Subject: Twin-rotor tiltrotor camera drone, 100 a year

Hello,

We sell instruments by catalogue to university labs and small inspection firms, and want to add a twin-rotor tiltrotor camera drone with a slim, round fuselage. The labs will study flight control on it. The firms will look at roofs from above and at bridges from below. We expect to sell 100 a year.

It may be up to 850 mm long and 650 mm wide over the turning blades, and weigh up to 2.6 kg ready to fly. Between flights it stands upright on its tail, on floors that slope by up to 5 degrees. Each rotor gives 22 N at full thrust and tilts on its own, at least 25 degrees to either side of the hover. For storage and bench lessons both shafts must also turn to lie along the body.

It runs on the pack we already sell: six cells, 22.2 V, 3.3 Ah, 43 x 42 x 136 mm, 470 g, XT60 plug. Full power is 1,100 W. We need seven minutes of hover.

It carries our day camera (24 x 21 x 19 mm), thermal camera (21.5 x 13 x 13.5 mm) and laser range finder (20 x 11 x 8 mm). Each has two M2 threads 14 mm apart in its back; allow 70 g for the set. All three must see the ground, and the day camera must also look up. The pilot needs a separate view, from the horizon to the ground underneath. Our ground station uses 915 MHz for control, 2.4 GHz for telemetry and 5.8 GHz for video.

Customers fly in dry weather from gravel and dusty yards, so grit must stay off the optics. A clumsy landing, 10 cm onto one corner, must do no damage. The battery is changed without tools and a propeller with one key. A person must be able to cut the power by hand without reaching through the rotors, and nothing that brushes past in flight may cut it.

Regards

# The design

**Where the tilt axis has to lie**

I start with the rotors. A stock 254 mm propeller on a 4508 motor at about 12,500 rpm should give the 22 N. Two give 44 N. My mass budget is 2.0 kg, but the sum is heavier: shells, fins and skids 0.62, frame, pylons and servos 0.53, battery and its fittings 0.50, electronics 0.19, nacelles 0.32, rotors 0.14, together 2.3 kg. That weighs 22.6 N, so thrust is nearly twice the weight.

The obvious layout puts the tilt axis through the middle of the body. The body is 140 mm in diameter, and with the shafts turned along it the discs lie beside it. At the 650 mm limit each rotor stands 325 - 127 = 198 mm out, and 198 - 127 - 70 leaves 1 mm between blade and skin. There is a second fault. Thrust always passes through the tilt axis, so if that axis runs close to the centre of mass, tilting both rotors hardly pitches the craft.

I therefore put the axis 122 mm off the body's axis, on gull-shaped pylons, with the rotors 168 mm out. Stowed, the gap is √(168² + 122²) - 127 - 70 = 10.6 mm. The span is 2 x 168 + 254 = 590 mm. The centre of mass hangs about 80 mm under the axis, so tilting both rotors by 25 degrees gives 22.6 x sin 25° x 0.08 = 0.76 N m in pitch. Unequal thrust rolls the craft and opposed tilt yaws it.

This also settles how it takes off. Rising from its tail would put the thrust 80 mm beside the centre of mass, 1.8 N m that nothing balances. So it takes off, flies and lands with the body nearly level, 5 degrees nose up in the hover, and the tail is only a stand. The pylons carry no useful lift; there is no wing-borne cruise.

**Turning a nacelle with live wires in it**

Each nacelle must turn from the stowed position through 115 degrees, with the hover at 85. A servo directly on the axis would carry the rotor on its own output and block the way for the motor's wires. I lay a slim servo in the pylon instead, and let an M3 ball link turn an equal 11.5 mm arm on a hollow stainless shaft. The three 2 mm phase wires pass through a 6.5 mm liner in that shaft and simply twist; slip rings for 24 A would be larger and would wear.

The shaft runs in two 6700 bearings, 17 mm apart between centres, in a turned aluminium barrel. The rotor stands 15 mm outboard of the outer one, which carries 22 x 32/17 = 41 N.

Thrust puts no torque on the servo, but gyroscopic moment does. Propeller and bell have about 1.1 x 10⁻⁴ kg m²; at 1,309 rad/s, a roll of 2 rad/s gives 0.29 N m. The nacelle's weight adds at most 0.11 N m at 30 degrees of lean. Together that is 0.40 N m, above the servo's 0.33 rated but well under its 1.0 stall, and it is brief. The flight controller has to limit the roll rate. At its worst angle the link stands 30 degrees from dead centre, so a stall puts 1.0/(0.0115 x 0.5) = 174 N through it, and the pylon has ribs for that force.

At full thrust a propeller takes some 470 W, so the motor gives 470/1,309 = 0.36 N m, against 0.4 peak. The hover needs about half of that, against 0.25 rated.

**The load path through the body**

The shells have too many openings to carry the wings. Four 5 mm aluminium tubes, bonded to three nylon bulkheads, form a frame, with a milled block between the wings. Each spar is a 16 x 1 mm aluminium tube, bent by 30 degrees, clamped and cross-bolted in that block. Full thrust along the body acts 157 mm from the block: 3.45 N m over 166 mm³ is 21 MPa. Three times that at a bolt hole still suits 6061-T4, which I choose because it bends well.

At 100 a year I sinter the shells, fins, pylons and nacelles in PA12. Moulded laminate would be lighter, but needs a tool for every shape and separate ribs and bosses. Sintering lets me keep most of the body's skin at 1.1 mm and thicken it at laps, screws, ribs and windows. Shafts, barrels, motor mounts and hub plates are turned; clamps are milled; the deck is folded from sheet.

**One camera head, two windows**

Two sets of cameras would double the payload, and a turret under the nose would hang in the gravel. I put the three modules on one head that turns 180 degrees about an axis along the body, from a window on top to one in the belly. The 70 g set, less than 20 mm off that axis, needs at most 0.014 N m; the servo is rated at 0.06. Polycarbonate blocks heat radiation, so the belly pane has a germanium disc for the thermal camera. The pilot's camera pitches in its own clear blister under the chin, from 15 degrees above the body's axis to 90 below it.

**Gravel underneath, floor behind**

It lands on four rubber skids, two on tail feet and two on side pods, which leave about 19 mm under the blister. A 10 cm drop holds 2.3 x 9.81 x 0.1 = 2.3 J. If one corner takes a quarter and its skid gives only 4 mm, a spring's peak is 280 N; I designed for 200 N. The skids are therefore 17 mm high, with slots of 10 mm, and give 8 mm: the mean force is about 70 N and the peak twice that, 140 N. Ribs in the fore pods and hoops in the shells spread it.

For parking, four feet reach 102 mm to either side of the axis. The centre of mass is some 280 mm up and 42 mm off the axis, so it tips at about atan(60/280) = 12 degrees.

**Power, leads and access**

Full power is 2 x 24 A x 22.2 V = 1,066 W plus some 37 W for servos and avionics, about 50 A, behind a 60 A fuse. The pack sits in the tail, where it balances the nose, behind a bayonet hatch that turns by hand. Boards, radios and two 40 A speed controllers share an aluminium deck. The satellite receiver stands in the nose, away from the power leads. Each motor plugs in behind a cover on its nacelle. All the nose's leads end in one plug at the seam, with slack to hold the nose clear. Cooling air flows through the hull and would carry grit to the optics, so a nylon partition lies on the nose bulkhead. Its two halves close round the plug's socket and the satellite receiver, once the aerial leads behind them are plugged in, and a bead of silicone fills their joints.

The frame is built first, with tray and deck. The aft shell goes over it, then the finished wings plug in, then come the forward shell with its fins, the partition, the nose, pods, tail fins and tail cap. Battery and propellers come last.

The main switch is a locking toggle near the tail, about 110 mm behind the discs and 240 mm below them in the hover. Its lever moves only when pulled out, and stands 8 mm above two guard cheeks, so that two fingertips can grip it. Its off position is toward the nose.

**Against the brief**

- Length 754 mm of 850 and span 590 mm of 650: met.
- Mass: 2.3 kg by my sum, against 2.6, met on paper; the first craft must be weighed.
- Standing on a 5 degree slope: met by calculation, with about 12.
- Tilt: met, 30 degrees either side of the hover where you ask for 25, and along the body.
- 22 N a rotor and 1,100 W: to be tested on a stand.
- Hover: 80 per cent of 73 Wh at about 410 W is 8.5 minutes; to be tested.
- Your pack, camera modules and radio bands: met. The tray is 47 x 46 mm inside, with 2 mm of foam on each side; the head has two M2 holes 14 mm apart for each module; the radios work at 915 MHz, 2.4 GHz and 5.8 GHz.
- Ground view for all three modules, and day camera upward: met. The thermal camera is blind through the upper pane.
- Pilot's view: met, though in the hover it stops 5 degrees short of straight down and relies on the wide lens.
- Grit: met by design. Windows are bonded, the blister has a gasket, and the partition keeps the hull's cooling air out of the nose. What is left is the nose's lap, 0.2 mm wide and 11 mm long, through which no air is driven. Whether fine dust stays out and the cameras stay cool is to be tested. The motors are open.
- 10 cm drop: not shown yet. I estimate 39 MPa in the fore pod at 200 N, so 27 at 140 N, against the nylon's 45; with skids that give only 4 mm it would be 55. Their 8 mm are to be tested. That one corner takes a quarter of the energy is assumed; above about two fifths, the pod would pass 45 MPa. The share must be worked out from the craft's inertia, and the stress in the tail feet and fins with it. If either is too high, the skids must be taller and give more.
- Battery without tools, propeller with one hex key: met.
- Hand switch: met. When the craft flies backwards, a twig could push a plain lever off; the locking one stays until it is pulled out. The board latches on, so a broken switch wire cannot stop a flight; it cannot stop the craft on the ground either, and then the radio's motor cut or the battery plug must. So the board starts only after the switch's off contact has answered and, if neither contact answers, switches off once the flight controller tells it that the rotors are disarmed. The servo pulses carry that message: 50 a second when disarmed, 100 when armed.

Two weak spots remain. The nylon pylons flex, which may limit how sharply the tilt can be controlled. Their stiffness must be worked out before release; if it is too low, their 1.4 mm walls must be thicker. And with two rotors, losing one means losing the craft. The controller must then stop the other, and nobody may be under its path or ahead of it, where it would come down at speed.

The tests named above hold up the craft's release.

design.py (build123d, millimetres) builds the pieces and their assembly, and ends with product, the parts list, where each made piece names the folder of its shop programs. Its other words: bodies: what moves as one, the first standing still; joins: how the copies of a body hold; joints: a tree, each at 0 in the pose drawn; holds_by: the pair that keeps a setting, or hand, or load; stops: copies that meet at the end of a range; loops: pins that close a linkage; cables: drawn only; order: each copy with the way it comes from, and how far; show: about six seconds of the product at work; yearly: how many are made in a year; spec: the ratings, loads, sizes and flows of such a product; drives: what moves each axis; tools: tool points with their payload; balances: it walks, flies, swims or balances. Part 1 of 5:

FILE: design.py
"""Twin-rotor tiltrotor camera drone, parked on its tail with both nacelles tilted 30 degrees.

It takes off, flies and lands with the hull nearly level and -y up, hanging under its rotors, which it tilts to travel and to turn.
"""

import functools
import math
from bisect import bisect

from build123d import *


# ---- Hull. Angles round it count from the camera side (-y) toward +x.
LENGTH = 754
HULL = [(0, 45.5), (24, 54.5), (45, 60.3), (75, 64.5), (113, 67.2), (150, 69), (195, 70), (380, 70), (430, 69.4), (474, 68),
        (530, 64.8), (582, 60.3), (617, 54.8), (651, 47.8), (686, 39.4), (720, 29.9), (730, 26.4)]  # height, radius
HULL_TIP = [(737, 22.4, 54), (744, 16.7, 46), (750.5, 9.6, 34), (LENGTH, 0, 0)]  # height, radius, lean of the normal from z
TAIL_END, TAIL_SEAM, MID_SEAM, NOSE_SEAM = 1, 24, 311, 582  # parked, only the pads touch the floor
SEAM_GAP = 0.3
WALL, LAND, RING_WALL = 1.1, 2, 1.3  # skin, skin at the laps, lap rings
LAP, TAIL_LAP, LAP_GAP = 11, 9.5, 0.2
RING = LAND + LAP_GAP  # depth of a lap ring under the skin
HOOP_T, HOOP_H = 1.6, 4.6  # ribs inside the skin where the landing loads enter
SPOT_D, SPOT_DEPTH = 5.2, 0.6  # spot face of an M2.5 button head
FLANGE, SADDLE, BED = 1.6, 2, 0.05  # flanges and saddles that lie on the hull, and the paint or glue under them
PANEL_X, HEM_Z, GROOVE, GROOVE_DEPTH = 61.5, 578.5, 0.6, 0.3  # panel lines: along the flanks, and across them under the nose's seam
CLEAR = {2: 2.4, 2.2: 2.6, 2.5: 2.9, 3: 3.4}  # clearance holes
INSERT = {2: (3, 3), 2.5: (3.5, 4), 3: (4, 4)}  # heat-set inserts: their maker's hole (d + 1), which the knurl melts into; length
FLUSH_HEAD, EDGE, LEAD_IN = 4.5, 0.5, 0.3  # countersink of an M2 head; chamfers of turned ends and of seats
BOSS_D, PILOT, TAPPED = 7, 1.75, 6.5  # boss of an insert; pilot of a 2.2 tapping screw, and its depth
GLUE_PLAY = 0.3  # on the diameter, where a piece is bonded into sintered nylon

# ---- Nose window
FACET_AT, FACET_LEAN, FACET_WALL = (0, -25.6, 710.5), 22, 2.4
WINDOW_R, WINDOW_LOW, WINDOW_FLANK, WINDOW_TOP_R, WINDOW_HIGH = 14, -23.7, 48, 8, 29.7  # arcs of the rim, along the facet
RIM_W, RIM_T, RIM_PROUD, PANE_T = 1.2, 1, 0.2, 0.75  # a clear pane lies under the rim
PLATEAU_R, PLATEAU_AT, PLATEAU_LONG = 22.5, -28, 62
BRACKET_SCREWS = [(-13.5, -41.5), (0, -45), (13.5, -41.5)]
RANGER, THERMAL, CAMERA = (727, 20, 11, 8), (711, 21.5, 13, 13.5), (690.5, 24, 21, 19)  # height, then width, length, depth
MODULE_FACES, MODULE_LEAN, CAMERA_DRUM = (-12, -17.5, -21.5), 15, 16  # y of each face; all three look a little toward the nose
COWL = [(12, -2.4), (6.4, 10)]  # over the range finder: radius, height from the head's top
MODULE_PITCH = 14  # M2 holes in each module's back

# ---- Camera head, which turns the three modules from the window to the ground
HEAD_Y, PAN_RANGE = 4, [0, 180]
HEAD_W, HEAD_WALL, HEAD_HUB_T, HEAD_TOP, TRUNNION_D, TRUNNION_L = 25, 1.5, 2, 736, 4, 6
FLOOR_Z, FLOOR_T, LEAD_RADII = 657.4, 1, (19, 16.5, 14)  # the servo's seat; where each module's lead swings past it, on the right
BRACKET_ARM, GUSSET_T = (-17, -5), 1.2  # the arm that carries the seat lies left of the leads' swing
PAN_CASE, PAN_END, PAN_LOW, PAN_HIGH, PAN_EARS, PAN_EAR_T = (22.8, 12.2), 6.1, -15.9, 6.8, 32.3, 2.5  # micro servo, from its ears
PAN_HOLES, PAN_HORN_TOP, PAN_HORN_HOLES = (-19.2, 8.6), 15, (6.5, 10.5)

# ---- Chin: a flat under the nose, with the belly pane and the pilot's camera, which pitches from ahead to straight down
CHIN_AT, CHIN_RAKE, CHIN_WALL, CHIN_DEPTH, CHIN_FLARE = (0, 46, 662), 17, 1.6, 14, 2
CHIN_OUTLINE, CHIN_CORNERS = [(27, -27), (27, 16), (16.5, 79.5)], (2, 13)  # half width, toward the nose from the pitch axis
BELLY_WINDOW, BELLY_AT, PANE_LAP = (28, 57, 11), 46.5, 2  # width, length, corner
IR_AT, IR_D, IR_T, IR_HOLE = 53, 20, 1, 17  # polycarbonate is blind to heat, so the thermal camera has a germanium window in it
PITCH_RANGE, PITCH_X = [-15, 90], 1  # from straight ahead, downward; the servo's face
PITCH_CASE, PITCH_END, PITCH_LUGS, PITCH_LUG_T = (20, 7, 16.6), 4.5, [(7.3, -4), (-18.3, -12.5)], 1.2  # flat servo: length, thickness, height
PITCH_HORN, PITCH_HORN_TOP = (11, 4.4, 1.4), 3
PILOT_CASE, PILOT_LENS, PILOT_PITCH, PILOT_OUT, HOLDER_T = (12, 12, 8), (8, 4.5), 8, 12.8, 1.4  # the camera's middle is PILOT_OUT from the servo
BLISTER_R, BLISTER_W, BLISTER_TAIL, BLISTER_DRAFT, BLISTER_ROUND, BLISTER_T = 10.5, 19.5, (-22.5, 6), 5, 3, 0.8  # inside; mean wall
BLISTER_FLANGE, BLISTER_HOLES, BLISTER_CLEAR = (26.3, -26, 14.5), (23.6, -21, 9), 2.5  # half width, from, to
GASKET_W, GASKET_T, GASKET_SEAT = 2, 1, 0.7  # foam, squeezed by 30 per cent

# ---- Battery hatch, a bayonet in the tail's end
TAIL_FLOOR, BAY_D, BAY_RING_H, BAY_PLAY = TAIL_END + 1.4, 78, 3.3, 0.25
BAYONET_ARC, BAYONET_TURN, BAYONET_REACH, BAYONET_T = 16, 24, 3, 1.6
DETENT_ANGLE, DETENT_D, DETENT_GRIP, DETENT_SPAN, DETENT_SLIT = 52, 3, 0.4, 24, 0.8
GRIP_D, GRIP_DEPTH = 38, 7

# ---- Fittings on the centre line
T_AERIAL_Z, T_SCREW_Z, T_MOUNT_END, T_STAND = 575, 592, 545, 4
COAX_D, THIN_COAX_D = 1.8, 1.13
JACK_Z, JACK_SEAT, JACK_D = 495, 3, 6.35  # SMA, 1/4-36
PORT_Z, PORT_W, PORT_H, PORT_T = 294.5, 36.5, 18, 2.2
SERVICE_W, SERVICE_H, SERVICE_L, SERVICE_OUT = 17, 7.5, 10, 0.6  # the USB-C socket in the port
SLEEVE_WALL, SLEEVE_WAY = 1.2, (8, 4)  # the bezel's sleeve round it, and the way for its lead in the back stop
SWITCH_AT, SWITCH_CASE, SWITCH_BUSH, SWITCH_THROW = (-90, 36), (13.2, 7.9, 9.7), (6, 9), 25  # between the left tail fins
SWITCH_PIVOT, SWITCH_POTTING, SWITCH_CLIPS = 6.9, 4, (-110, 100, 165, 230)  # its lead's clips inside the skin: angle, heights
GUARD_GAP, GUARD_T, GUARD_L, GUARD_H = 13, 1.6, 15, 10  # two cheeks, low enough for two fingertips to pull its lever
SCOOP = [(262, 8.2, 7), (245, 8, 7.5), (225, 6, 6.3), (208, 3.2, 4.2), (192, 2, 3.2)]  # height, half width, rise
SCOOP_SCREW_Z, SCOOP_DUCT_Z = 250, 236
LAMP_Z = 35
WHIP_D, WHIP_L, WHIP_RISE = 1.2, 26, 1.4  # half a wave at 5.8 GHz; at 2.4 GHz a quarter, in its dielectric
WHIP_ROOTS = [(JACK_Z - 11, -1), (SCOOP[-1][0] + 3, -1), (LAMP_Z + 10, 1)]  # height, and the way it points
OVAL_AT, DIMPLES = (76, 397), (231, 62, 69)  # angle, height; under the root fairings: height, angles

# ---- Fins: the four long edges of each, from root to tip
FORE_FIN = [((43.5, -38, 570), (54.5, -33.5, 474)), ((47, -42.5, 570), (88, -65, 474)),
            ((63, -14, 570), (89, -56, 474)), ((57, -8, 570), (63, -8, 474))]
FORE_FIN_TOP, FORE_FIN_END, FORE_FIN_X, FORE_FIN_ROUND = 571, 474, 85.5, 7
FORE_FIN_NOSE, TONGUE_W, TONGUE_SLIDE = 43.5, 6, 11  # its inner edge at the front; its tongue, and how far that slides to hook
FOOT_Y, FOOT_T, FOOT_WEB, PAD_T = -92, 11, 2, 2
TAIL_FIN = [((44.5, -50, 111), (79, FOOT_Y, 51)), ((65, -16, 113.5), (94, FOOT_Y, 40)),
            ((52, -8, 16), (85, FOOT_Y, 4.5)), ((45, -33, 27), (78.5, FOOT_Y, 13.5))]
FIN_LINE = [(0.05, 0.04), (0.96, 0.04), (0.96, 0.92)]  # shares of the inboard face, along and up
TAB_AT, TAB_ANGLE, TAB_LEAN = [(0.02, 0.1), (0.035, 0.69)], 30, 6  # two tabs carry that wall on through the skin
TAB_W, TAB_T, TAB_IN, TAB_OUT, TAB_INSET = 12, 1.6, 6, 5, 0.7  # their length in the hull and in the fin; depth under that face
TAB_CHEEK, TAB_END = 1, 1.8  # walls of the sockets that they are bonded into
FOOT = [(100.5, 73.5), (98, 76), (86.5, 76), (84, 73.5), (79, 51), (78.5, 13.5),
        (82, PAD_T), (85.5, PAD_T), (92.5, 10.5), (101.5, 7.5), (107, 7.5), (107, 44)]
FOOT_NOTCH = [(95, 66), (102.5, 44), (102.5, 0), (93, 0), (93, 44)]
FOOT_POCKETS = [[(80.5, 28), (91.5, 28), (91.5, 45), (94, 72), (85, 72), (80.5, 51)],
                [(103.7, 9), (105.8, 9), (105.8, 44), (99.5, 73), (95.5, 73), (96.3, 66), (103.7, 44)],
                [(80.2, 14), (83, 4.5), (85, 4.5), (91.5, 12), (91.5, 15.5), (80.2, 15.5)]]  # from behind
FOOT_SCREWS = [(98, 41), (98, 17.5)]
PAD_X, PAD_W = 83.75, 3.5
SKID_L, SKID_H, SKID_T, SKID_WEB = 40, 17, 6, 3.5  # four rubber skids on the far side, on which it takes off and lands
FOOT_SKID, POD_SKID_Z, POD_LAND = (88, 44), 535, 18

# ---- Side tubes
TUBE_X, TUBE_Y = 76.5, 50  # y
TUBE_D, TUBE_WALL, TUBE_LOW, TUBE_HIGH = 18, 0.8, 258, 483
FORE_POD_D, FORE_POD_END_D, FORE_POD_LOW, FORE_POD_HIGH, FORE_CAP_L = 28, 24, 465, 571, 34
CAP_MARK = (-90, 22)  # where the cap's seams meet: angle, height
AFT_POD_D, AFT_POD_LOW, AFT_POD_HIGH, AFT_CAP_L = 30, 201, 276, 14
STRUT_T, FORE_STRUT, AFT_STRUT, POD_RIBS, POD_RIB_T = 2.4, (479, 562), (209, 249), (521, 549), 3

# ---- Tilt axis and pylon. In the wing's frame x is the tilt axis and z the rotor's shaft.
TILT_Y, TILT_Z, TILT, ROTOR_X = -122, 286, 30, 168
TILT_RANGE, HOVER = [-30, 85], 55  # from stowed, shafts along the hull; in flight it works 30 degrees to each side of the hover
PYLON_X, SPAN = 139, (1, -0.53, 0.235)  # where the pylon's middle crosses the axis, and its run: 30 degrees of dihedral
AEROFOIL = [(0, 46.5), (10.6, 42), (15, 32), (16, 15), (15.5, 0), (13.6, -13), (10.8, -24), (6.6, -31.6), (0, -34)]  # half thickness, chord
PYLON_WALL, ROOT_X, ROOT_SKEW = 1.4, 85, 0.25
CONE_X, CONE_R, CONE_SLOPE, TILT_GAP = 147, 17, 0.44, 0.8  # the seam on which the nacelle turns
FOOTPRINT = [(69, 236), (75.5, 239), (79, 251), (80, 268), (80.5, 288), (80, 312), (77, 339), (69.5, 356),
             (59, 360.5), (50, 355), (44.5, 339), (43, 312), (43.5, 290), (44.5, 271),
             (48.5, 254), (58.5, 241)]  # the fairing on the hull: angle, height
FAIRING_LEAD, FAIRING_FLARE, FAIRING_ANGLE, FAIRING_END = (20, 6), (0.38, 0.62), 62, 61  # near and far run-on; flare across and along; its buried end
FAIRING_TRIM = 1.3  # degrees taken off its far edge
SPAR_D, SPAR_WALL, SPAR_BEND_R, SPAR_KNEE = 16, 1, 40, (79, -79, 274)
SPAR_SEAT, SPAR_SLIT, EAR, EAR_L, PINCH_AT = 16.07, 1, 17, 10, 13.5  # the slit socket in the centre block, and its pinch screw
SPAR_OUT, SPAR_IN, SPAR_OUT_ANGLE, SPAR_IN_ANGLE, SPAR_BOLTS = 45, 90, 30, 60, (71, 84)  # legs from the knee
SPAR_BOLT_HOLES, SPAR_PIN_AT, SPAR_PIN_D, SPAR_PIN_L = (3.1, 3.4), 35, 3, 20  # a close bolt clocks the spar, a pin the pylon on it

# ---- Tilt drive
BEARING_BORE, BEARING_D, BEARING_W, BEARING_LAND = 10, 15, 4, 11.4  # 6700-2RS
BARREL_X, BARREL_L, BARREL_SEAT, BARREL_BORE, LOCK_X, LOCK_SEAT = 134, 21, 20, 13.8, 140, 14.8
BARREL_D = BARREL_SEAT - 0.05
BEARING_GRIP, LINER_D, LINER_BORE = 0.01, 7.1, 6.5  # M7 seats; the sleeve that the motor's wires twist in
SHAFT_X, SHAFT_L, SHAFT_BORE, FLAT_DEPTH = 127.5, 45, 7.2, 0.6
SHAFT_D = BEARING_BORE - 0.01  # g6: the thrust turns with the inner rings, so these slide on
CLAMP_ANGLE, CLAMP_SLIT, COTTER_PLAY = -60, 1, 0.05  # arm and cradle are slit clamps, whose screws lie in notches of the shaft
ARM_R, ARM_HUB, ARM_END, ARM_T, ARM_BOSS, ARM_JAW = 11.5, 14, 6, 5, 0.5, (6.3, -4.2, 2)
ARM_BOSS_D, ARM_CLEAR, CRADLE_CLEAR = 12, 2.7, 3.2  # the boss bears on the inner ring only; close holes for the clamps' screws
ARM_ANGLE, HORN_ANGLE, ARM_REST = -40, -38, (110, 192)  # the link stands 30 degrees or more from dead centre at both ends
BALL_D, BALL_NECK, BALL_RISE, EYE_D, EYE_T, LINK_D, STUD_L = 5.8, 3.4, 4, 8.6, 3, 4.4, 4
SERVO_AT, SERVO_L, SERVO_T, SERVO_H, SERVO_END = (-23.2, -4, 26.5), 30, 10, 29, 7.5  # span, thickness, chord; case
SERVO_LUGS, LUG_T, HORN_TOP, HORN_R = [(10.8, -4.5), (-25.8, -23)], 1.5, 5.2, 11.5
POCKET_SPAN, POCKET_FRONT, POCKET_REAR, POCKET_LEDGE, POCKET_PLAY = (-49, -28), 2.2, 4, 3.5, 0.2  # the servo's pocket
POCKET_TIES = (10, 2)  # widths of the ribs from its two ends to the spar's socket
WEB_CHORD, WEB_END = (-15, -13.5), 3  # the web beyond that socket leaves a corner open for the powder
BRACE_AT, BRACE_ANGLE, BRACE_L, BRACE_T = (-18, -5.5, 35), -55, 32, 2  # takes the link's force from the pocket to the barrel
COVER_CHORD, COVER_END = (-12.5, 42), [(140, -40), (140, 16), (126, 50)]  # its outer edge: x, height
COVER_SCREWS = [(-36, 12.3, -6.5), (-7.5, 13.1, 30)]
STOP_R, STOP_D, STOP_L, STOP_REACH, STOP_PLAY = 14, 4, 12, 3.1, 0.8  # the play lets it run 1.6 degrees past its range

# ---- Nacelle and rotor, from the crossing of the two axes
NACELLE = [(-57, 9.2, -5.4), (-45, 13, -4.8), (-30, 17.2, -3.7), (-12, 21.9, -2.3), (8, 25.9, -1),
           (28, 28.1, -0.2), (45, 28.6, 0), (60.5, 28.3, 0)]  # height, radius, shift
NACELLE_WALL, NACELLE_BLEND, TIP_H = 1.2, 7, 6.5
CRADLE_T, CRADLE_EYE, CRADLE_STEM, CRADLE_BAR, CRADLE_BAR_T, CRADLE_SLOT, CRADLE_FILLET = 8, 16, 11, 33, 6, 6, 3
CRADLE_JAW, PHASE_SOCKET, PHASE_Z = 9.7, (10.4, 12), 26  # the motor's socket on the cradle: across, long
PHASE_PLUG, PHASE_NOSE = (9, 8), (7.4, 7)  # diameter, length; it passes the cradle's eye, so the engine comes off its wires
DOOR_ANGLE, DOOR_Z, DOOR_W, DOOR_H, DOOR_R = 60, 22, 38, 58, 8  # the cover over plug and clamp screw, on the nacelle's far side
DOOR_LEDGE, DOOR_PLAY, DOOR_SPOT, DOOR_SEATS = 1.5, 0.25, 0.2, [(-3, 23, 14), (47, 28.6, 0)]  # its screws: height, reach, lean of the skin
BARB = 0.5  # of the plugs' latches
MOUNT_Z, MOUNT_D, MOUNT_BORE, MOUNT_T, MOUNT_H, MOUNT_SCREW_Z = 69, 56.5, 52.5, 2.5, 8.5, 63.2
MOUNT_EDGE, MOUNT_GROOVE = 1.2, (2.2, 0.5)  # the groove: from the top, width
MOUNT_HOLE, MOUNT_VENT_R = 10, 16
GROMMET_HOLE, GROMMET_BORE, GROMMET_OD, GROMMET_F, GROMMET_T, GROMMET_ROOM = 8, 5, 12, 1.8, 1.5, 14
MOTOR_D, MOTOR_H, MOTOR_PCD, MOTOR_STATOR, MOTOR_SHAFT = 51, 25, 25, 45, 6  # four M3 on 25
PROP_D, PROP_HUB_D, PROP_HUB_H = 254, 18, 8  # a stock propeller, with its one 6 mm hole
HUB_PCD, HUB_ANGLES = 23, (45, 90, 135, 225, 270, 315)  # the screws pass beside the boss and the blades
HUB_SPOTS, HUB_SPOT_D, HUB_SPOT_DEPTH = (-18, 0, 18, 162, 180, 198), 1.2, 0.8
BLADE = [(5.5, 12.5, 5.2, 9, 0, 0), (11, 13, 5, 10, 0, 0), (19, 16.5, 4.4, 13, 0, 0), (31, 31, 3.8, 14, 2, 0),
         (45, 37, 3.3, 13, 3.5, -0.3), (65, 32, 2.7, 12.2, 2.8, -1),
         (95, 22.5, 1.9, 10.8, 1.2, -2.4), (119, 14.5, 1.3, 8.8, 0, -3.6), (125, 10.5, 1.1, 8.4, 0, -3.9),
         (PROP_D / 2, 4.5, 0.8, 8.2, 0, -4)]  # radius, chord, thickness, pitch, sweep, droop
HUB_D, HUB_BORE, HUB_H, HUB_T, HUB_WINDOW, HUB_HOLE = 31, 28, 10, 3, 17, 6.1
DOME_D, DOME_H, DOME_DRILL = 15, 11.5, 9
MOTOR_STUB = 15  # of the shaft, above the bell

# ---- Frame, battery and avionics
LONGERON_XY, LONGERON_D, LONGERON_WALL, LONGERON_LOW, LONGERON_L = 36, 5, 0.5, 50, 530
BLOCK_H, BLOCK_PAD, BLOCK_FROM, BLOCK_TO, BLOCK_FRONT, BLOCK_BACK = 20, 21, 65, 91, -22.5, -5.5
BLOCK_WALL, BLOCK_POCKET, BLOCK_SCREW_X, BLOCK_FILLET = 1.5, (31.5, 23.5), 18, 3.5  # the pocket's half length, in front and behind
RIB_T, RIB_H, MID_RING = 3.2, 14, MID_SEAM - LAP + 1  # under the main bulkhead; the mid bulkhead's underside
RING_SCALLOPS = [(8, 32), (103, 126), (153, 181)]  # between its lower screws the nose bulkhead's ring is cut away
PARTITION_Z, PARTITION_T, PARTITION_Y, PARTITION_GAP = T_SCREW_Z + 3, 1, 1.2, 0.2  # on that ring; where its two halves meet
BLOCK_Z, BLOCK_Y = SPAR_KNEE[2] - BLOCK_H / 2, (BLOCK_FRONT + BLOCK_BACK) / 2
BATTERY, BATTERY_Y, BATTERY_Z, BATTERY_OUT, FOAM_T, STRAP_W = (43, 42, 136), 6, 32, 16, 4, 20  # it stands out of the tray, to be gripped
TRAY_WALL, TRAY_STAVE, TRAY_BAND, TRAY_FLARE, STRIP = 1.2, 16, 8, 2, (12, 100, 2)  # foam strips let a pack 2 mm larger in
TRAY_FLANGE, STRAP_SLOT = (2.8, 2), 1.6
TIE_Z, TIES, TIE_STRUT, TIE_GRIP = 92, [(40, -12), (37, 22)], 3, 2  # four screws tie the tray, at the pack's middle, to a hoop of the aft shell
TIE_ROOTS, TIE_BEAM = (55, 90, 132), (8, 3.5)  # where their struts meet the hoop; the tray's two cross beams: width, height
SHELF_T, SOCKET_AT, SOCKET_PITCH, SOCKET_POLES = 2, (9, -29), 25, 10  # XT60 panel socket
FUSE_AT, FUSE_BODY, FUSE_SUNK = (-14.5, -26), (14, 12, 16), 9  # low JCASE cartridge fuse; it pulls straight out through the hatch
FUSE_WALL, FUSE_HOLDER_H, FUSE_NECK, FUSE_EAR, FUSE_POLES, FUSE_BLADE = 1.3, 16, (11.4, 5.4, 8), 13, 6.4, (0.8, 6.3, 7)
LEAD_D, LEAD_PITCH, LEAD_CLIP, THIN_CLIP = 3.4, 4, (4.5, -45.5), (27, -45.5)  # the battery's leads; clips for them and for thin wires
LEAD_X, LEAD_Y = FUSE_POLES / 2 - FUSE_AT[0], SOCKET_AT[1]
DECK_Y, DECK_T, DECK_W, DECK_LOW, DECK_HIGH, DECK_SCREW_X, DECK_EDGE = 6, 1, 70, 326, 567, 14, 5
DECK_FLANGE, DECK_BEND_R = 12, 1
DECK_WINDOWS = [(0, 423, 44, 34), (-23, 465, 10, 20), (23, 465, 10, 20), (0, 491, 56, 10),
                (-21, 528, 15, 54), (21, 528, 15, 54), (0, 346, 44, 18)]  # x, z, width, height
POST_D, POST_L = 4.2, 8  # clinch standoffs M3
BOARD_Z, BOARD_W, BOARD_H, BOARD_T, BOARD_R, BOARD_HOLE, BOARD_HOLES = 388, 66, 96, 1.6, 3, 3.2, (57, 87)
PLUGS = {"battery": (0, -39), "motor": (24, -1.2), "servo": (29, 14), "switch": (-19, -42),
         "lamp": (19, -42), "controller": (2, 38), "video": (18, 42)}
CONTROLLER_Z, CONTROLLER_W, STACK = 465, 37, 30.5  # 30.5 mm stack, M3
ESC, ESC_X, ESC_Z, ESC_PITCH, ESC_PLUG = (24, 42, 8), 14, 380, 20, 16.5
MOTOR_KEY, SUPPLY_KEY, PLUG_H = (11.4, 3.8), (8.8, 4.8), 5  # one is too wide and the other too thick for the wrong socket
RADIO, RADIO_PITCH, RECEIVER_Z, TELEMETRY_Z, VIDEO_Z = (20, 26, 7), 16, 512, 465, 544
GNSS, GNSS_Z = (25, 25, 8), 606
SIGNAL_T, SIGNAL_IN, SIGNAL_OUT = 2.2, 3, 2  # keyed plugs of 1 mm pitch: thickness, length in and out of the socket
PORT_R, PORT_RISE = 18.5, 2.1  # the mouths of the controller's sockets; one for each lead: its side, place along it, poles
PORTS = {"power": (270, -3.5, 8), "usb": (270, 4.5, 4), "nose": (90, -3.5, 10), "receiver": (90, 6.5, 4),
         "left rotor": (180, 6, 2), "telemetry": (180, -3.5, 4), "right rotor": (0, -6, 2), "video": (0, -1, 2), "gnss": (0, 5.5, 4)}
RADIO_PORTS, VIDEO_PORTS, RADIO_RISE = [(0, 4)], [(-5.8, 6), (3.8, 10)], 4.3  # place, poles
NOSE_PLUG_AT, NOSE_SOCKET, NOSE_PLUG, NOSE_PITCH, NOSE_ROWS = (44, -6, 589), (7, 14, 7), (4.6, 11.6, 5), 20, 2  # 2 x 10 poles, at the nose's seam


# ---- Places
def hull_r(z):
    """The hull's radius at a height, on a curve through HULL that never overshoots."""
    rates = [(b[1] - a[1]) / (b[0] - a[0]) for a, b in zip(HULL, HULL[1:])]
    slopes = [rates[0], *(2 * p * q / (p + q) if p * q > 0 else 0 for p, q in zip(rates, rates[1:])), 1.15 * rates[-1]]
    k = min(max(bisect([row[0] for row in HULL], z) - 1, 0), len(rates) - 1)
    (z0, a), (z1, b) = HULL[k], HULL[k + 1]
    t, h = (z - z0) / (z1 - z0), z1 - z0
    return (1 + 2 * t) * (1 - t) ** 2 * a + t * (1 - t) ** 2 * h * slopes[k] + t * t * (3 - 2 * t) * b + t * t * (t - 1) * h * slopes[k + 1]


def hull_slope(z):
    return 50 * (hull_r(z + 0.01) - hull_r(z - 0.01))


def polar(r, degrees):
    return r * math.cos(math.radians(degrees)), r * math.sin(math.radians(degrees))


def on_hull(angle, z):
    """A plane on the skin, its z outward and its y toward the nose."""
    c, s = polar(1, angle)
    return Plane((hull_r(z) * s, -hull_r(z) * c, z), (c, s, 0), (s, -c, -hull_slope(z)))


def round_hull(z, *angles):
    """Places at these angles, on the left and on the right."""
    return [on_hull(side * angle, z) for angle in angles for side in ((-1, 1) if angle else (1,))]


def within(frame, origin, z_dir=(0, 0, 1), x_dir=None):
    """A plane given in the coordinates of another."""
    way = lambda v: frame.x_dir * v[0] + frame.y_dir * v[1] + frame.z_dir * v[2]
    return Plane(frame.origin + way(tuple(origin)), way(tuple(x_dir or Plane((0, 0, 0), z_dir=z_dir).x_dir)), way(tuple(z_dir)))


def flat_on(frame, x, y, z=0):
    return within(frame, (x, y, z), (0, 0, 1), (1, 0, 0))


def left_of(v):
    return Vector(-v.X, v.Y, v.Z)


def pair(*planes):
    """Places of the right side, with their left twins first."""
    return [Plane(left_of(p.origin), left_of(p.x_dir), left_of(p.z_dir)) for p in planes] + list(planes)


def quarters(*planes):
    """Places of the near right tail fin, on all four fins: near left, near right, far right, far left."""
    half_turn = Plane((0, 0, 0), (-1, 0, 0), (0, 0, 1))
    return pair(*planes) + [within(half_turn, p.origin, p.z_dir, p.x_dir) for p in pair(*planes)]


def sunk(planes, depth):
    return [p.offset(-depth) for p in planes]


def raised(planes, height):
    return sunk(planes, -height)


def level(z):
    return Plane.XY.offset(z)


FRONT = Plane((0, 0, 0), (1, 0, 0), (0, -1, 0))
FACET = Plane(FACET_AT, (1, 0, 0), (0, *polar(1, 180 - FACET_LEAN)))
WING = Plane((0, TILT_Y, TILT_Z), (1, 0, 0), (0, *polar(1, 90 + TILT)))
ROTOR = flat_on(WING, ROTOR_X, 0)
ROTORS = [flat_on(WING, -ROTOR_X, 0), ROTOR]
DECK = FRONT.offset(-DECK_Y)
BOARD = flat_on(DECK, 0, BOARD_Z, POST_L - DECK_T)
ALONG_X = Plane.YZ  # the tilt axis in the wing's frame
PYLON = Plane((PYLON_X, 0, 0), SPAN, Vector(SPAN).cross(Vector(-SPAN[1], 1, 0)))  # in the wing's frame: span, thickness, chord
SERVO = within(PYLON, SERVO_AT, (1, 0, 0), (0, 0, 1))
HORN = within(PYLON, SERVO_AT, (1, 0, 0), (0, *polar(1, HORN_ANGLE)))
BRACE = within(PYLON, BRACE_AT, (0, 1, 0), Vector(1, 0, 0).rotate(Axis.Y, -BRACE_ANGLE))
ARM_X, STUD_AT = BARREL_X - ARM_BOSS - ARM_T / 2, polar(ARM_R, ARM_ANGLE - CLAMP_ANGLE)
ARM = Plane((ARM_X, 0, 0), (0, *polar(1, CLAMP_ANGLE)), (1, 0, 0))
ARM_BALL = within(ARM, (*STUD_AT, -ARM_T / 2 - BALL_RISE), (0, 0, -1))
HORN_BALL = flat_on(HORN, HORN_R, 0, HORN_TOP + BALL_RISE)
LINK_L = (HORN_BALL.origin - ARM_BALL.origin).length
LINK = Plane(ARM_BALL.origin, z_dir=HORN_BALL.origin - ARM_BALL.origin,
             x_dir=(HORN_BALL.origin - ARM_BALL.origin).cross(ARM_BALL.z_dir - HORN_BALL.z_dir))
INNER_LEG = Plane(SPAR_KNEE, (*polar(1, 90 - SPAR_IN_ANGLE), 0), (*polar(1, 180 - SPAR_IN_ANGLE), 0))
OUTER_LEG = Plane(SPAR_KNEE, z_dir=(*polar(1, -SPAR_OUT_ANGLE), 0))
SPAR_PIN = Plane(OUTER_LEG.offset(SPAR_PIN_AT).origin, (0, 0, 1), (*polar(1, 90 - SPAR_OUT_ANGLE), 0))
LONGERONS = [(x * LONGERON_XY, y * LONGERON_XY) for x in (-1, 1) for y in (-1, 1)]
PAN = Plane((0, HEAD_Y, FLOOR_Z))
MODULES = [Plane((0, y, z), (1, 0, 0), (0, *polar(1, 180 - MODULE_LEAN))).offset(-depth)
           for y, (z, _, _, depth) in zip(MODULE_FACES, (RANGER, THERMAL, CAMERA))]
SWITCH = within(on_hull(*SWITCH_AT), (0, 0, -LAND), (0, 0, 1), (0, -1, 0))
CHIN = Plane(CHIN_AT, (-1, 0, 0), (0, *polar(1, CHIN_RAKE)))
PITCH = within(CHIN, (PITCH_X, 0, PITCH_LUG_T / 2), (-1, 0, 0), (0, 1, 0))  # its z is the pitch servo's output
HOLDER = Plane(PITCH.offset(PITCH_HORN_TOP).origin, (0, 0, 1), PITCH.z_dir)  # its x is the way that the camera looks
PILOT_SEAT = within(HOLDER, (-PILOT_CASE[2] / 2, 0, PILOT_OUT - PITCH_HORN_TOP), (1, 0, 0), (0, 0, 1))
DOOR = Plane((ROTOR_X, 0, DOOR_Z), (*polar(1, DOOR_ANGLE + 90), 0), (*polar(1, DOOR_ANGLE), 0))  # in the wing's frame
PHASE_SEAT = Plane((ROTOR_X + (CRADLE_T + PHASE_SOCKET[0]) / 2, PHASE_SOCKET[1] / 2 - 2.5, PHASE_Z), (1, 0, 0), (0, 1, 0))  # the socket's mouth
NOSE_SEAT = flat_on(Plane.XY, *NOSE_PLUG_AT)


def in_wing(plane):
    return within(WING, plane.origin, plane.z_dir, plane.x_dir)


def from_wing(plane):
    """A plane of the product, in the wing's frame."""
    return Plane(WING.to_local_coords(plane.origin), z_dir=WING.to_local_coords(WING.origin + plane.z_dir))


def cotter(d):
    """How far from the shaft's axis a clamp's screw lies."""
    return BEARING_BORE / 2 - FLAT_DEPTH + COTTER_PLAY + d / 2


def tail_fin_face(along, up):
    """A point of the tail fin's inboard face, from root to tip and from trailing to leading edge."""
    lead, trail = (Vector(a) + (Vector(b) - Vector(a)) * along for a, b in (TAIL_FIN[0], TAIL_FIN[3]))
    return trail + (lead - trail) * up


# Screws through the skin
NOSE_SCREWS = round_hull(NOSE_SEAM + 6, 41, 69, 145)
FORE_TOP_SCREWS = round_hull(NOSE_SEAM - 6, 41, 69, 145)
FORE_LOW_SCREWS = round_hull(MID_SEAM + 5.5, 0, 35, 150)
POST_ANGLE, POST_Z, LUG_Z = 41, 352, 264
POST_SCREWS = round_hull(POST_Z, POST_ANGLE)
AFT_TOP_SCREWS = round_hull(MID_SEAM - 5.5, 150)
MAIN_SCREWS = round_hull(LUG_Z, POST_ANGLE, 180 - POST_ANGLE)
TAIL_SCREWS = round_hull(TAIL_SEAM - 5, 0, 48, 132)
GRILLE_SCREWS = round_hull(6.5, 57, 123)
T_SCREW = on_hull(0, T_SCREW_Z)
PORT = on_hull(0, PORT_Z)
PORT_SCREWS = round_hull(PORT_Z - 5.7, 12.2) + round_hull(PORT_Z + 5.7, 12.2)
SCOOP_SCREW = on_hull(0, SCOOP_SCREW_Z)
JACK, LAMP = on_hull(0, JACK_Z), on_hull(0, LAMP_Z)
# Screws through flanges, on the right side
FORE_FIN_SCREWS = [on_hull(59, 467), on_hull(86, 515)]
TAIL_FIN_SCREWS = [on_hull(83.5, 50), on_hull(83.5, TIE_Z)]
FORE_POD_SCREWS = [on_hull(141, z) for z in (484, 513, 540)]
AFT_POD_SCREWS = [on_hull(141, 214), on_hull(141, 244)]
FAIRING_SCREWS = [on_hull(72, 246), on_hull(70, 345)]
CAP_SCREWS = [Plane((*polar(FORE_POD_D / 2, a), 5), z_dir=(*polar(1, a), 0)) for a in (-90 - 28, -90 + 28)]
FORE_CAP = Plane((TUBE_X, TUBE_Y, FORE_POD_HIGH), (*polar(1, -14), 0), (0, 0, 1))
TENON_SCREW = Plane(tail_fin_face(0.87, 0.15), tail_fin_face(1, 0.15) - tail_fin_face(0, 0.15),
                    (tail_fin_face(0.87, 1) - tail_fin_face(0.87, 0)).cross(tail_fin_face(0, 0.15) - tail_fin_face(1, 0.15)))
TAB_WAY = Vector(*polar(1, TAB_ANGLE - 90))
TABS = [Plane(tail_fin_face(*at), Vector(*polar(1, TAB_ANGLE)).rotate(Axis((0, 0, 0), TAB_WAY), TAB_LEAN), TAB_WAY) for at in TAB_AT]
WEB_SCREWS = [flat_on(FRONT, x, z, FOOT_WEB - FOOT_Y) for x, z in FOOT_SCREWS]
WINDOW_SCREWS = [flat_on(FACET, x, y) for x, y in BRACKET_SCREWS]
MODULE_SCREWS = [within(module, (side * MODULE_PITCH / 2, 0, -HEAD_WALL), (0, 0, -1)) for module in MODULES for side in (-1, 1)]
PAN_SCREWS = [flat_on(PAN, x, 0) for x in PAN_HOLES]
HEAD_SCREWS = [flat_on(PAN, 0, r, PAN_HORN_TOP + HEAD_HUB_T) for r in PAN_HORN_HOLES]
PITCH_SCREWS = [Plane(CHIN.from_local_coords((PITCH_X - z, x, 0)), z_dir=CHIN.z_dir) for x, z in PITCH_LUGS]
BLISTER_SCREWS = [flat_on(CHIN, side * BLISTER_HOLES[0], y) for y in BLISTER_HOLES[1:] for side in (-1, 1)]
# Screws of the wing, in its frame, and of the nacelle, in the rotor's
DOOR_SCREWS = [within(DOOR, (0, z - DOOR_Z, reach), (0, *polar(1, 90 + lean)), (1, 0, 0)) for z, reach, lean in DOOR_SEATS]
LOCK_SCREW = Plane((LOCK_X, -LOCK_SEAT, 0), z_dir=(0, -1, 0))
SERVO_SCREWS = [within(SERVO, (x, -LUG_T / 2, z), (0, -1, 0)) for x, z in SERVO_LUGS]
HATCH_SCREWS = [within(PYLON, at, (0, 1, 0)) for at in COVER_SCREWS]
MOUNT_SCREWS = [Plane((*polar(MOUNT_D / 2, a), MOUNT_SCREW_Z), z_dir=(*polar(1, a), 0)) for a in (45, 135, 225, 315)]
ARM_SCREW = Plane((cotter(2.5), ARM_HUB / 2, 0), z_dir=(0, 1, 0))  # in the arm's own frame
CRADLE_SCREW = within(ARM.offset(-ARM_X), (cotter(3), CRADLE_EYE / 2, 0), (0, 1, 0))
HUB_HOLES, HUB_MARKS = ([flat_on(Plane.XY, *polar(HUB_PCD / 2, a)) for a in angles] for angles in (HUB_ANGLES, HUB_SPOTS))
# Screws of the frame
SPAR_SCREWS = [Plane(INNER_LEG.offset(d).origin + Vector(0, 0, BLOCK_H / 2)) for d in SPAR_BOLTS]
PINCH_SCREWS = pair(Plane(flat_on(INNER_LEG, PINCH_AT, -BLOCK_H / 2, (BLOCK_FROM + BLOCK_TO) / 2).origin))
BLOCK_SCREWS = pair(Plane((BLOCK_SCREW_X, BLOCK_Y, BLOCK_Z + BLOCK_WALL)))
DECK_SCREWS = [flat_on(DECK, side * DECK_SCREW_X, z) for z in (DECK_LOW + DECK_EDGE, DECK_HIGH - DECK_EDGE) for side in (-1, 1)]
BOARD_POSTS = [flat_on(DECK, x * BOARD_HOLES[0] / 2, BOARD_Z + y * BOARD_HOLES[1] / 2) for x in (-1, 1) for y in (-1, 1)]
STACK_POSTS = [flat_on(DECK, x * STACK / 2, CONTROLLER_Z + y * STACK / 2) for x in (-1, 1) for y in (-1, 1)]
DECK_BACK = Plane((0, DECK_Y + DECK_T, 0), (-1, 0, 0), (0, 1, 0))
ESCS = [flat_on(DECK_BACK, side * ESC_X, ESC_Z) for side in (1, -1)]
RECEIVER, TELEMETRY, VIDEO = flat_on(DECK, 0, RECEIVER_Z), flat_on(DECK_BACK, 0, TELEMETRY_Z), flat_on(DECK_BACK, 0, VIDEO_Z)
GNSS_SEAT = flat_on(DECK, 0, GNSS_Z)


def behind(unit, pitch, grip):
    """The two screws that hold a unit through the plate behind it."""
    return [within(unit, (0, side * pitch / 2, -grip), (0, 0, -1)) for side in (-1, 1)]


UNIT_SCREWS = [p for unit in ESCS
               for p in behind(unit, ESC_PITCH, DECK_T)] + [p for unit in (RECEIVER, TELEMETRY, VIDEO)
                                                            for p in behind(unit, RADIO_PITCH, DECK_T)]
GNSS_SCREWS = behind(GNSS_SEAT, RADIO_PITCH, 2)
TRAY = flat_on(Plane.XY, 0, BATTERY_Y)
TRAY_W, TRAY_D = (size + 2 * STRIP[2] for size in BATTERY[:2])
TRAY_LOW, TRAY_HIGH = BATTERY_Z + BATTERY_OUT, BATTERY_Z + BATTERY[2] + FOAM_T + TRAY_WALL
TIE_SCREWS = pair(*[Plane((*at, TIE_Z + TIE_STRUT / 2), z_dir=(0, 0, -1)) for at in TIES])
FUSE = Plane((*FUSE_AT, TRAY_LOW), (1, 0, 0), (0, 0, -1))  # the holder's seat under the tray's shelf
FUSE_SCREW = flat_on(FUSE, -FUSE_EAR, 0)
SOCKET = Plane((*SOCKET_AT, TRAY_LOW + SHELF_T), (0, 1, 0), (0, 0, 1))
SOCKET_SCREWS = behind(SOCKET, SOCKET_PITCH, SHELF_T)
NOSE_SOCKET_SCREWS = [flat_on(NOSE_SEAT, 0, side * NOSE_PITCH / 2) for side in (-1, 1)]
PARTITION_SCREWS = [flat_on(Plane.XY, *at, PARTITION_Z) for at in LONGERONS]
PILOT_SCREWS = behind(PILOT_SEAT, PILOT_PITCH, HOLDER_T)

UP = (Align.CENTER, Align.CENTER, Align.MIN)


# ---- Features that many pieces share
def boss(planes, d, z0, z1, mode=Mode.ADD):
    """A cylinder from z0 to z1 along each plane's normal."""
    with Locations(*[p.offset(z0) for p in planes]):
        Cylinder(d / 2, z1 - z0, rotation=(0, 0, 37), align=UP, mode=mode)


def bore(planes, d, z0, z1):
    boss(planes, d, z0, z1, Mode.SUBTRACT)


def block(plane, xs, ys, zs):
    return Solid.make_box(xs[1] - xs[0], ys[1] - ys[0], zs[1] - zs[0], flat_on(plane, xs[0], ys[0], zs[0]))


def countersink(planes, depth, d=CLEAR[2], head=FLUSH_HEAD):
    tool = turned([(0, -depth), (d / 2, -depth), (d / 2, (d - head) / 2), (head / 2 + 0.5, 0.5), (0, 0.5)])
    with Locations(*planes):
        add(tool, rotation=(0, 0, 37), mode=Mode.SUBTRACT)


def counterbore(planes, d, head, seat, depth, above=1):
    """Clearance holes for screws whose heads bear at this height."""
    tool = turned([(0, -depth), (CLEAR[d] / 2, -depth), (CLEAR[d] / 2, seat), (head / 2, seat), (head / 2, seat + above), (0, seat + above)])
    with Locations(*planes):
        add(tool, rotation=(0, 0, 37), mode=Mode.SUBTRACT)


def skin_holes(planes):
    counterbore(planes, 2.5, SPOT_D, -SPOT_DEPTH, LAND + 0.5, 1.5)


def insert_bosses(planes, top, size=2.5):
    """Bosses inside a curved wall, for inserts that begin at this depth."""
    d, length = INSERT[size]
    boss(planes, d + 3, -top - length - 0.8, -top - 0.6)
    bore(planes, d, -top - length - 1, -top + 0.4)


def turned(points, plane=Plane.XZ):
    """The solid that an outline of (radius, height) gives about the plane's y."""
    face = Face(Wire.make_polygon([plane.from_local_coords(p) for p in points]))
    return Solid.revolve(face, 360, Axis(plane.origin, plane.y_dir))


def hull_line(z0, z1, inset):
    """The hull's outline between two heights, so far under the skin: curves in the plane YZ."""
    end = min(z1, HULL[-1][0])
    heights = [z0, *(z for z, r in HULL if z0 + 2 < z < end - 2), end]
    knots = [(Vector(0, hull_r(z) - inset * math.hypot(1, hull_slope(z)), z), Vector(0, hull_slope(z), 1).normalized()) for z in heights]
    if z1 == LENGTH:
        knots += [(Vector(0, r - polar(inset, lean)[1], z - polar(inset, lean)[0]), Vector(0, *polar(1, 180 - lean)))
                  for z, r, lean in HULL_TIP]
    edges = []
    for (a, way_a), (b, way_b) in zip(knots, knots[1:]):
        third = (b - a).length / 3
        if abs(a.Y - b.Y) < 0.004 or inset >= LAND and z0 > MID_SEAM:
            edges.append(Edge.make_line(a, b))
        elif b.Y < 1e-6:
            edges.append(Edge.make_three_point_arc(a, Edge.make_tangent_arc(b, -way_b, a) @ 0.5, b))
        else:
            edges.append(Edge.make_bezier(a, a + way_a * third, b - way_b * third, b))
    return edges


def revolved(*runs):
    """The solid of revolution whose outline joins these runs of hull lines, and points of the axis, by straights."""
    edges, ends = [], []
    for run in runs:
        if isinstance(run, tuple):
            lines = hull_line(min(run[:2]), max(run[:2]), run[2])
            edges += lines
            ends.append((lines[0] @ 0, lines[-1] @ 1)[::1 if run[0] < run[1] else -1])
        else:
            ends.append((Vector(0, 0, run),) * 2)
    edges += [Edge.make_line(a[1], b[0]) for a, b in zip(ends, ends[1:] + ends[:1])]
    return Solid.revolve(Face(Wire(edges)), 360, Axis.Z)


@functools.cache
def hull(z0, z1, inset=0.0):
    """The solid hull between two heights, so far under the skin."""
    return revolved((z0, z1, inset), *([z1] if z1 < LENGTH else []), z0)


def sector(a0, a1, z0, z1):
    """A wedge of the hull's angles."""
    corners = [(0, 0, z0), *((*polar(100, a - 90), z0) for a in (a0, a1))]
    return Solid.extrude(Face(Wire.make_polygon(corners)), (0, 0, z1 - z0))


def patch(a0, a1, z0, z1, thickness=FLANGE):
    """Stock for a flange on the skin; the hull is cut from it afterwards."""
    return hull(z0 - 1, z1 + 1, -thickness) & sector(a0, a1, z0, z1)


def lap_ring(z0, z1):
    return revolved((z0, z1, RING), (z1, z0, RING + RING_WALL))


def hoop(z):
    return revolved((z - HOOP_T / 2, z + HOOP_T / 2, WALL / 2), (z + HOOP_T / 2, z - HOOP_T / 2, HOOP_H))

def arc_block(r, z0, z1, a0, a1, plane=Plane.XY):
    """The part of a cylinder between two angles."""
    return Solid.make_cylinder(r, z1 - z0, within(plane, (0, 0, z0), (0, 0, 1), (*polar(1, a0), 0)), a1 - a0)


def engrave(marks, z0, z1):
    """Shallow lines in the skin, where these solids cross it."""
    add([mark - hull(z0, z1, GROOVE_DEPTH) for mark in marks], mode=Mode.SUBTRACT)


def panel_lines(z0, z1):
    return [block(Plane.XY, (x - GROOVE / 4, x + GROOVE / 4), ys, (z0, z1)) for x in (-PANEL_X, PANEL_X) for ys in ((-45, -15), (15, 45))]


def cable_clip(at, root, d, gap, z):
    """An open ring on a stem, which leads are pushed into."""
    stem = Vector(at) - Vector(root)
    plane = Plane((*at, z), stem, (0, 0, 1))
    add(block(plane, (-stem.length, 0), (-1.2, 1.2), (0, 4)))
    boss([plane], d + 2.4, 0, 4)
    bore([plane], d, 0, 4)
    add(block(plane, (0, d), (-gap / 2, gap / 2), (0, 4)), mode=Mode.SUBTRACT)


def strut(a, b, width, z0, z1):
    """A bar between two points of the plan."""
    run = Vector(b) - Vector(a)
    return block(Plane(a, run, (0, 0, 1)), (0, run.length), (-width / 2, width / 2), (z0, z1))


def hollow(outer, inner):
    """The wall between two bodies that are open at the same two heights."""
    ends = [body.faces().filter_by(Plane.XY).sort_by(Axis.Z) for body in (outer, inner)]
    rims = [Face(a.outer_wire(), [b.outer_wire()]) for a, b in zip(*ends)]
    return Solid(Shell([f for body, flats in zip((outer, inner), ends) for f in body.faces() - flats] + rims)).fix()


def mirrored(piece):
    with BuildPart() as twin:
        add(piece.mirror(Plane.YZ))
    return twin.part


def window_points(inset):
    """Ends and middles of the four arcs and two flanks of the window, from the right flank's foot."""
    r, flank, top = WINDOW_R - inset, WINDOW_FLANK - inset, WINDOW_TOP_R - inset
    reach = math.sqrt((WINDOW_FLANK - WINDOW_TOP_R) ** 2 - (WINDOW_FLANK - WINDOW_R) ** 2)
    y, turn = WINDOW_HIGH - reach, math.degrees(math.atan2(reach, WINDOW_FLANK - WINDOW_R))
    on_flank = lambda a: (WINDOW_R - WINDOW_FLANK + polar(flank, a)[0], y + polar(flank, a)[1])
    right = [(r, WINDOW_LOW), (r, y), on_flank(turn / 2), on_flank(turn)]
    return [*right, (0, WINDOW_HIGH + top), *((-x, v) for x, v in right[::-1]), (0, WINDOW_LOW - r)]


def window(plane, inset):
    p = window_points(inset)
    with BuildSketch(plane) as outline:
        with BuildLine():
            Line(p[0], p[1])
            for k in (1, 3, 5):
                ThreePointArc(*p[k:k + 3])
            Line(p[7], p[8])
            ThreePointArc(p[8], p[9], p[0])
        make_face()
    return outline.sketch


def plateau(depth, radius):
    """The outline of the flat round the window: a half circle under a half ellipse."""
    with BuildSketch(flat_on(FACET, 0, PLATEAU_AT, -depth)) as outline:
        with BuildLine():
            Spline(*[(polar(radius, a)[0], polar(PLATEAU_LONG if a < 180 else radius, a)[1]) for a in range(0, 360, 20)], periodic=True)
        make_face()
    return outline.sketch


def chin_outline(depth, grow):
    with BuildSketch(CHIN.offset(-depth)) as outline:
        Polygon(*CHIN_OUTLINE, *[(-x, y) for x, y in CHIN_OUTLINE[::-1]], align=None)
        offset(amount=grow, kind=Kind.INTERSECTION)
        for end, radius in zip((0, -1), CHIN_CORNERS):
            fillet(outline.vertices().group_by(Axis.Y)[end], radius + grow)
    return outline.sketch


def chin(inset):
    """The plinth under the nose, so far under its skin."""
    return Solid.make_loft([chin_outline(depth, grow - inset).wire() for depth, grow in ((CHIN_DEPTH, CHIN_FLARE), (-1, -0.1))], ruled=True)


def belly_window(plane, grow):
    with BuildSketch(flat_on(plane, 0, BELLY_AT)) as outline:
        RectangleRounded(BELLY_WINDOW[0] + 2 * grow, BELLY_WINDOW[1] + 2 * grow, BELLY_WINDOW[2] + grow)
    return outline.sketch


def gasket_outline(plane, play):
    """A ring just outside the blister's foot."""
    front, rear = BLISTER_R + BLISTER_T / 2, BLISTER_TAIL[0]
    with BuildSketch(flat_on(plane, 0, (front + rear) / 2)) as outline:
        for grow, mode in ((GASKET_W + play, Mode.ADD), (-play, Mode.SUBTRACT)):
            RectangleRounded(2 * (BLISTER_W + grow), front - rear + 2 * grow, BLISTER_ROUND + grow, mode=mode)
    return outline.sketch


def make_nose_shell():
    low, rebate = NOSE_SEAM + SEAM_GAP / 2, RIM_T - RIM_PROUD + PANE_T
    above = lambda flat, depth: block(flat, (-40, 40), (-60, 84), (-depth, 30))
    with BuildPart() as nose:
        add([hull(low, LENGTH), chin(0)])
        loft([plateau(8, PLATEAU_R + 3.5), plateau(-1, PLATEAU_R - 0.4)])
        add([above(FACET, 0), above(CHIN, 0)], mode=Mode.SUBTRACT)
        with BuildPart(mode=Mode.SUBTRACT):
            add([revolved((low - 1, low + LAP, LAND), (low + LAP + 1, LENGTH, WALL), low - 1), chin(WALL)])
            add([above(FACET, FACET_WALL), above(CHIN, CHIN_WALL)], mode=Mode.SUBTRACT)
        extrude(window(FACET.offset(1), -0.15), amount=-1 - rebate, mode=Mode.SUBTRACT)  # for the pane and its rim
        extrude(window(FACET, RIM_W), amount=-FACET_WALL - 1, mode=Mode.SUBTRACT)
        countersink(WINDOW_SCREWS, FACET_WALL + 1)
        skin_holes(NOSE_SCREWS)
        bore([T_SCREW], CLEAR[2.5], -LAND - 0.5, 1)
        socket = Plane((0, HEAD_Y, HEAD_TOP + 0.5))  # for the head's trunnion
        add(Solid.make_cylinder(TRUNNION_D / 2 + 2, LENGTH - HEAD_TOP, socket) & hull(HEAD_TOP - 20, LENGTH, WALL / 2))
        countersink([within(socket, (0, 0, 0), (0, 0, -1))], TRUNNION_L + 6, TRUNNION_D + 0.3, TRUNNION_D + 1.9)
        extrude(belly_window(CHIN, PANE_LAP + 0.15), amount=-PANE_T, mode=Mode.SUBTRACT)  # the window toward the ground
        extrude(belly_window(CHIN, 0), amount=-CHIN_WALL - 1, mode=Mode.SUBTRACT)
        boss(PITCH_SCREWS + BLISTER_SCREWS, 5, -TAPPED - 1, -1)  # the seats of the pitch servo and the blister
        bore(PITCH_SCREWS + BLISTER_SCREWS, PILOT, -TAPPED, 0)
        extrude(gasket_outline(CHIN, 0.15), amount=-GASKET_SEAT, mode=Mode.SUBTRACT)
        add([block(PITCH, (PITCH_END - PITCH_CASE[0] - 0.25, PITCH_END + 0.25), (-BLISTER_R, BLISTER_R), (-PITCH_CASE[2] - 1.5, 1)),
             block(PITCH, (0.5 - BLISTER_R, BLISTER_R - 0.5), (-BLISTER_R, BLISTER_R), (0.3, PILOT_OUT + PILOT_CASE[0] / 2 + 0.8))],
            mode=Mode.SUBTRACT)
    return nose.part


def make_window_rim():
    with BuildPart() as rim:
        extrude(window(Plane.XY, 0), amount=RIM_T)
        extrude(window(Plane.XY, RIM_W), amount=RIM_T, mode=Mode.SUBTRACT)
    return rim.part


def make_window_pane():
    with BuildPart() as pane:
        extrude(window(Plane.XY, 0), amount=PANE_T)
    return pane.part


def make_belly_pane():
    with BuildPart() as pane:
        extrude(belly_window(Plane.XY, PANE_LAP), amount=PANE_T)
        bore([flat_on(Plane.XY, 0, IR_AT)], IR_HOLE, 0, PANE_T)
    return pane.part


def blister_body(grow):
    """The room in the blister, from under its flange: round about the pitch axis, and sloping back over the servo."""
    axis, r, (tail, high) = Vector(0, PITCH_LUG_T / 2), BLISTER_R + grow, BLISTER_TAIL
    lean, rear = math.tan(math.radians(BLISTER_DRAFT)), Vector(tail + high * math.tan(math.radians(BLISTER_DRAFT)), high) - axis
    slope = math.degrees(math.atan2(rear.Y, rear.X) - math.acos(BLISTER_R / rear.length))
    front, top = (axis + polar(r, a) for a in (BLISTER_DRAFT, slope))
    back = Axis((tail - grow, 0, 0), (lean, 1, 0)).intersect(Axis(top, (*polar(1, slope + 90), 0)))
    with BuildPart() as body:
        with BuildSketch(Plane.YZ):
            with BuildLine():
                Polyline(top, back, (tail - grow - 4 * lean, -4), (front.X + (front.Y + 4) * lean, -4), front)
                RadiusArc(front, top, -r)
            make_face()
            fillet(vertices().sort_by_distance(back)[0], BLISTER_ROUND + 1 + grow)
        extrude(amount=2 * BLISTER_W, both=True)
        for side in (-1, 1):
            split(bisect_by=Plane((side * (BLISTER_W + grow), 0, 0), z_dir=(side, 0, lean)), keep=Keep.BOTTOM)
        flanks = body.faces().sort_by(Axis.X)
        fillet([e for f in (flanks[0], flanks[-1]) for e in f.edges() if e.center().Z > -3.9], BLISTER_ROUND + grow)
    return body.part


def make_chin_blister():
    half, rear, front = BLISTER_FLANGE
    with BuildPart() as blister:
        add([blister_body(BLISTER_T), block(Plane.XY, (-half, half), (rear, front), (0, BLISTER_T))])
        add(blister_body(0), mode=Mode.SUBTRACT)
        split(bisect_by=Plane.XY, keep=Keep.TOP)
        bore([Plane(CHIN.to_local_coords(p.origin)) for p in BLISTER_SCREWS], BLISTER_CLEAR, 0, BLISTER_T)
    return blister.part


def make_blister_gasket():
    with BuildPart() as gasket:
        extrude(gasket_outline(Plane.XY, 0), amount=GASKET_T)
    return gasket.part


def pitch_horn(plane, play):
    with BuildSketch(plane) as outline:
        SlotOverall(PITCH_HORN[0] + 2 * play, PITCH_HORN[1] + 2 * play, rotation=90)
    return outline.sketch


def make_pilot_holder():
    """An angle: one leg is keyed on the pitch servo's horn, the other carries the camera by its back."""
    back, half, end = -PILOT_CASE[2] / 2, PILOT_CASE[1] / 2 + 0.7, PILOT_OUT - PITCH_HORN_TOP + PILOT_PITCH / 2
    local = lambda p: Plane(HOLDER.to_local_coords(p.origin), z_dir=(-1, 0, 0))
    with BuildPart() as holder:
        add([block(Plane.XY, (back - HOLDER_T, -back), (-half, half), (-PITCH_HORN[2], HOLDER_T)),
             block(Plane.XY, (back - HOLDER_T, back), (-half, half), (0, end))])
        extrude(pitch_horn(Plane.XY, 0.1), amount=-PITCH_HORN[2], mode=Mode.SUBTRACT)
        bore([Plane.XY], CLEAR[2], 0, HOLDER_T)
        bore([local(p) for p in PILOT_SCREWS], CLEAR[2], -HOLDER_T, 0)
        add(block(Plane.XY, (back - HOLDER_T, back), (-1.7, 1.7), (end - 3.5, end)), mode=Mode.SUBTRACT)  # for its lead
    return holder.part


def make_camera_bracket():
    """The pan servo's seat, on a ribbed arm from a tab under the window. Nothing of it stands where the modules' leads swing."""
    low, middle, root = FLOOR_Z - FLOOR_T, PAN_END - PAN_CASE[0] / 2, HEAD_Y - PAN_CASE[1] / 2 - 1
    with BuildPart() as bracket:
        with BuildSketch(flat_on(FACET, 0, -40, -FACET_WALL)):
            RectangleRounded(33, 16, 3)
        extrude(amount=-3.6)
        extrude(window(FACET, RIM_W), amount=-8, mode=Mode.SUBTRACT)
        add([block(Plane.XY, (BRACKET_ARM[0], 4), (-46, -38.5), (low, 666)), block(Plane.XY, BRACKET_ARM, (-46, root), (low, FLOOR_Z))])
        with BuildSketch(*(Plane.YZ.offset(x) for x in (BRACKET_ARM[0], BRACKET_ARM[1] - GUSSET_T))):  # gussets
            Polygon((-40, low), (-30, low), (root, FLOOR_Z - 4.2), (root, FLOOR_Z), (-36, 668), (-40, 666), align=None)
        extrude(amount=GUSSET_T)
        split(bisect_by=FACET.offset(-FACET_WALL), keep=Keep.BOTTOM)
        add(hull(650, LENGTH, WALL + 0.3), mode=Mode.INTERSECT)
        with BuildSketch(flat_on(PAN, middle, 0)):  # frame round the servo
            RectangleRounded(PAN_CASE[0] + 3.5, PAN_CASE[1] + 3.5, 1.5)
        extrude(amount=-4.2)
        boss(PAN_SCREWS, 6, -4.2, 0)
        with BuildSketch(flat_on(PAN, middle, 0, 1)):
            Rectangle(PAN_CASE[0] + 0.5, PAN_CASE[1] + 0.5)
        extrude(amount=-6, mode=Mode.SUBTRACT)
        bore(PAN_SCREWS, INSERT[2][0], -5, 0)
        bore(WINDOW_SCREWS, INSERT[2][0], -7, 0)
    return bracket.part
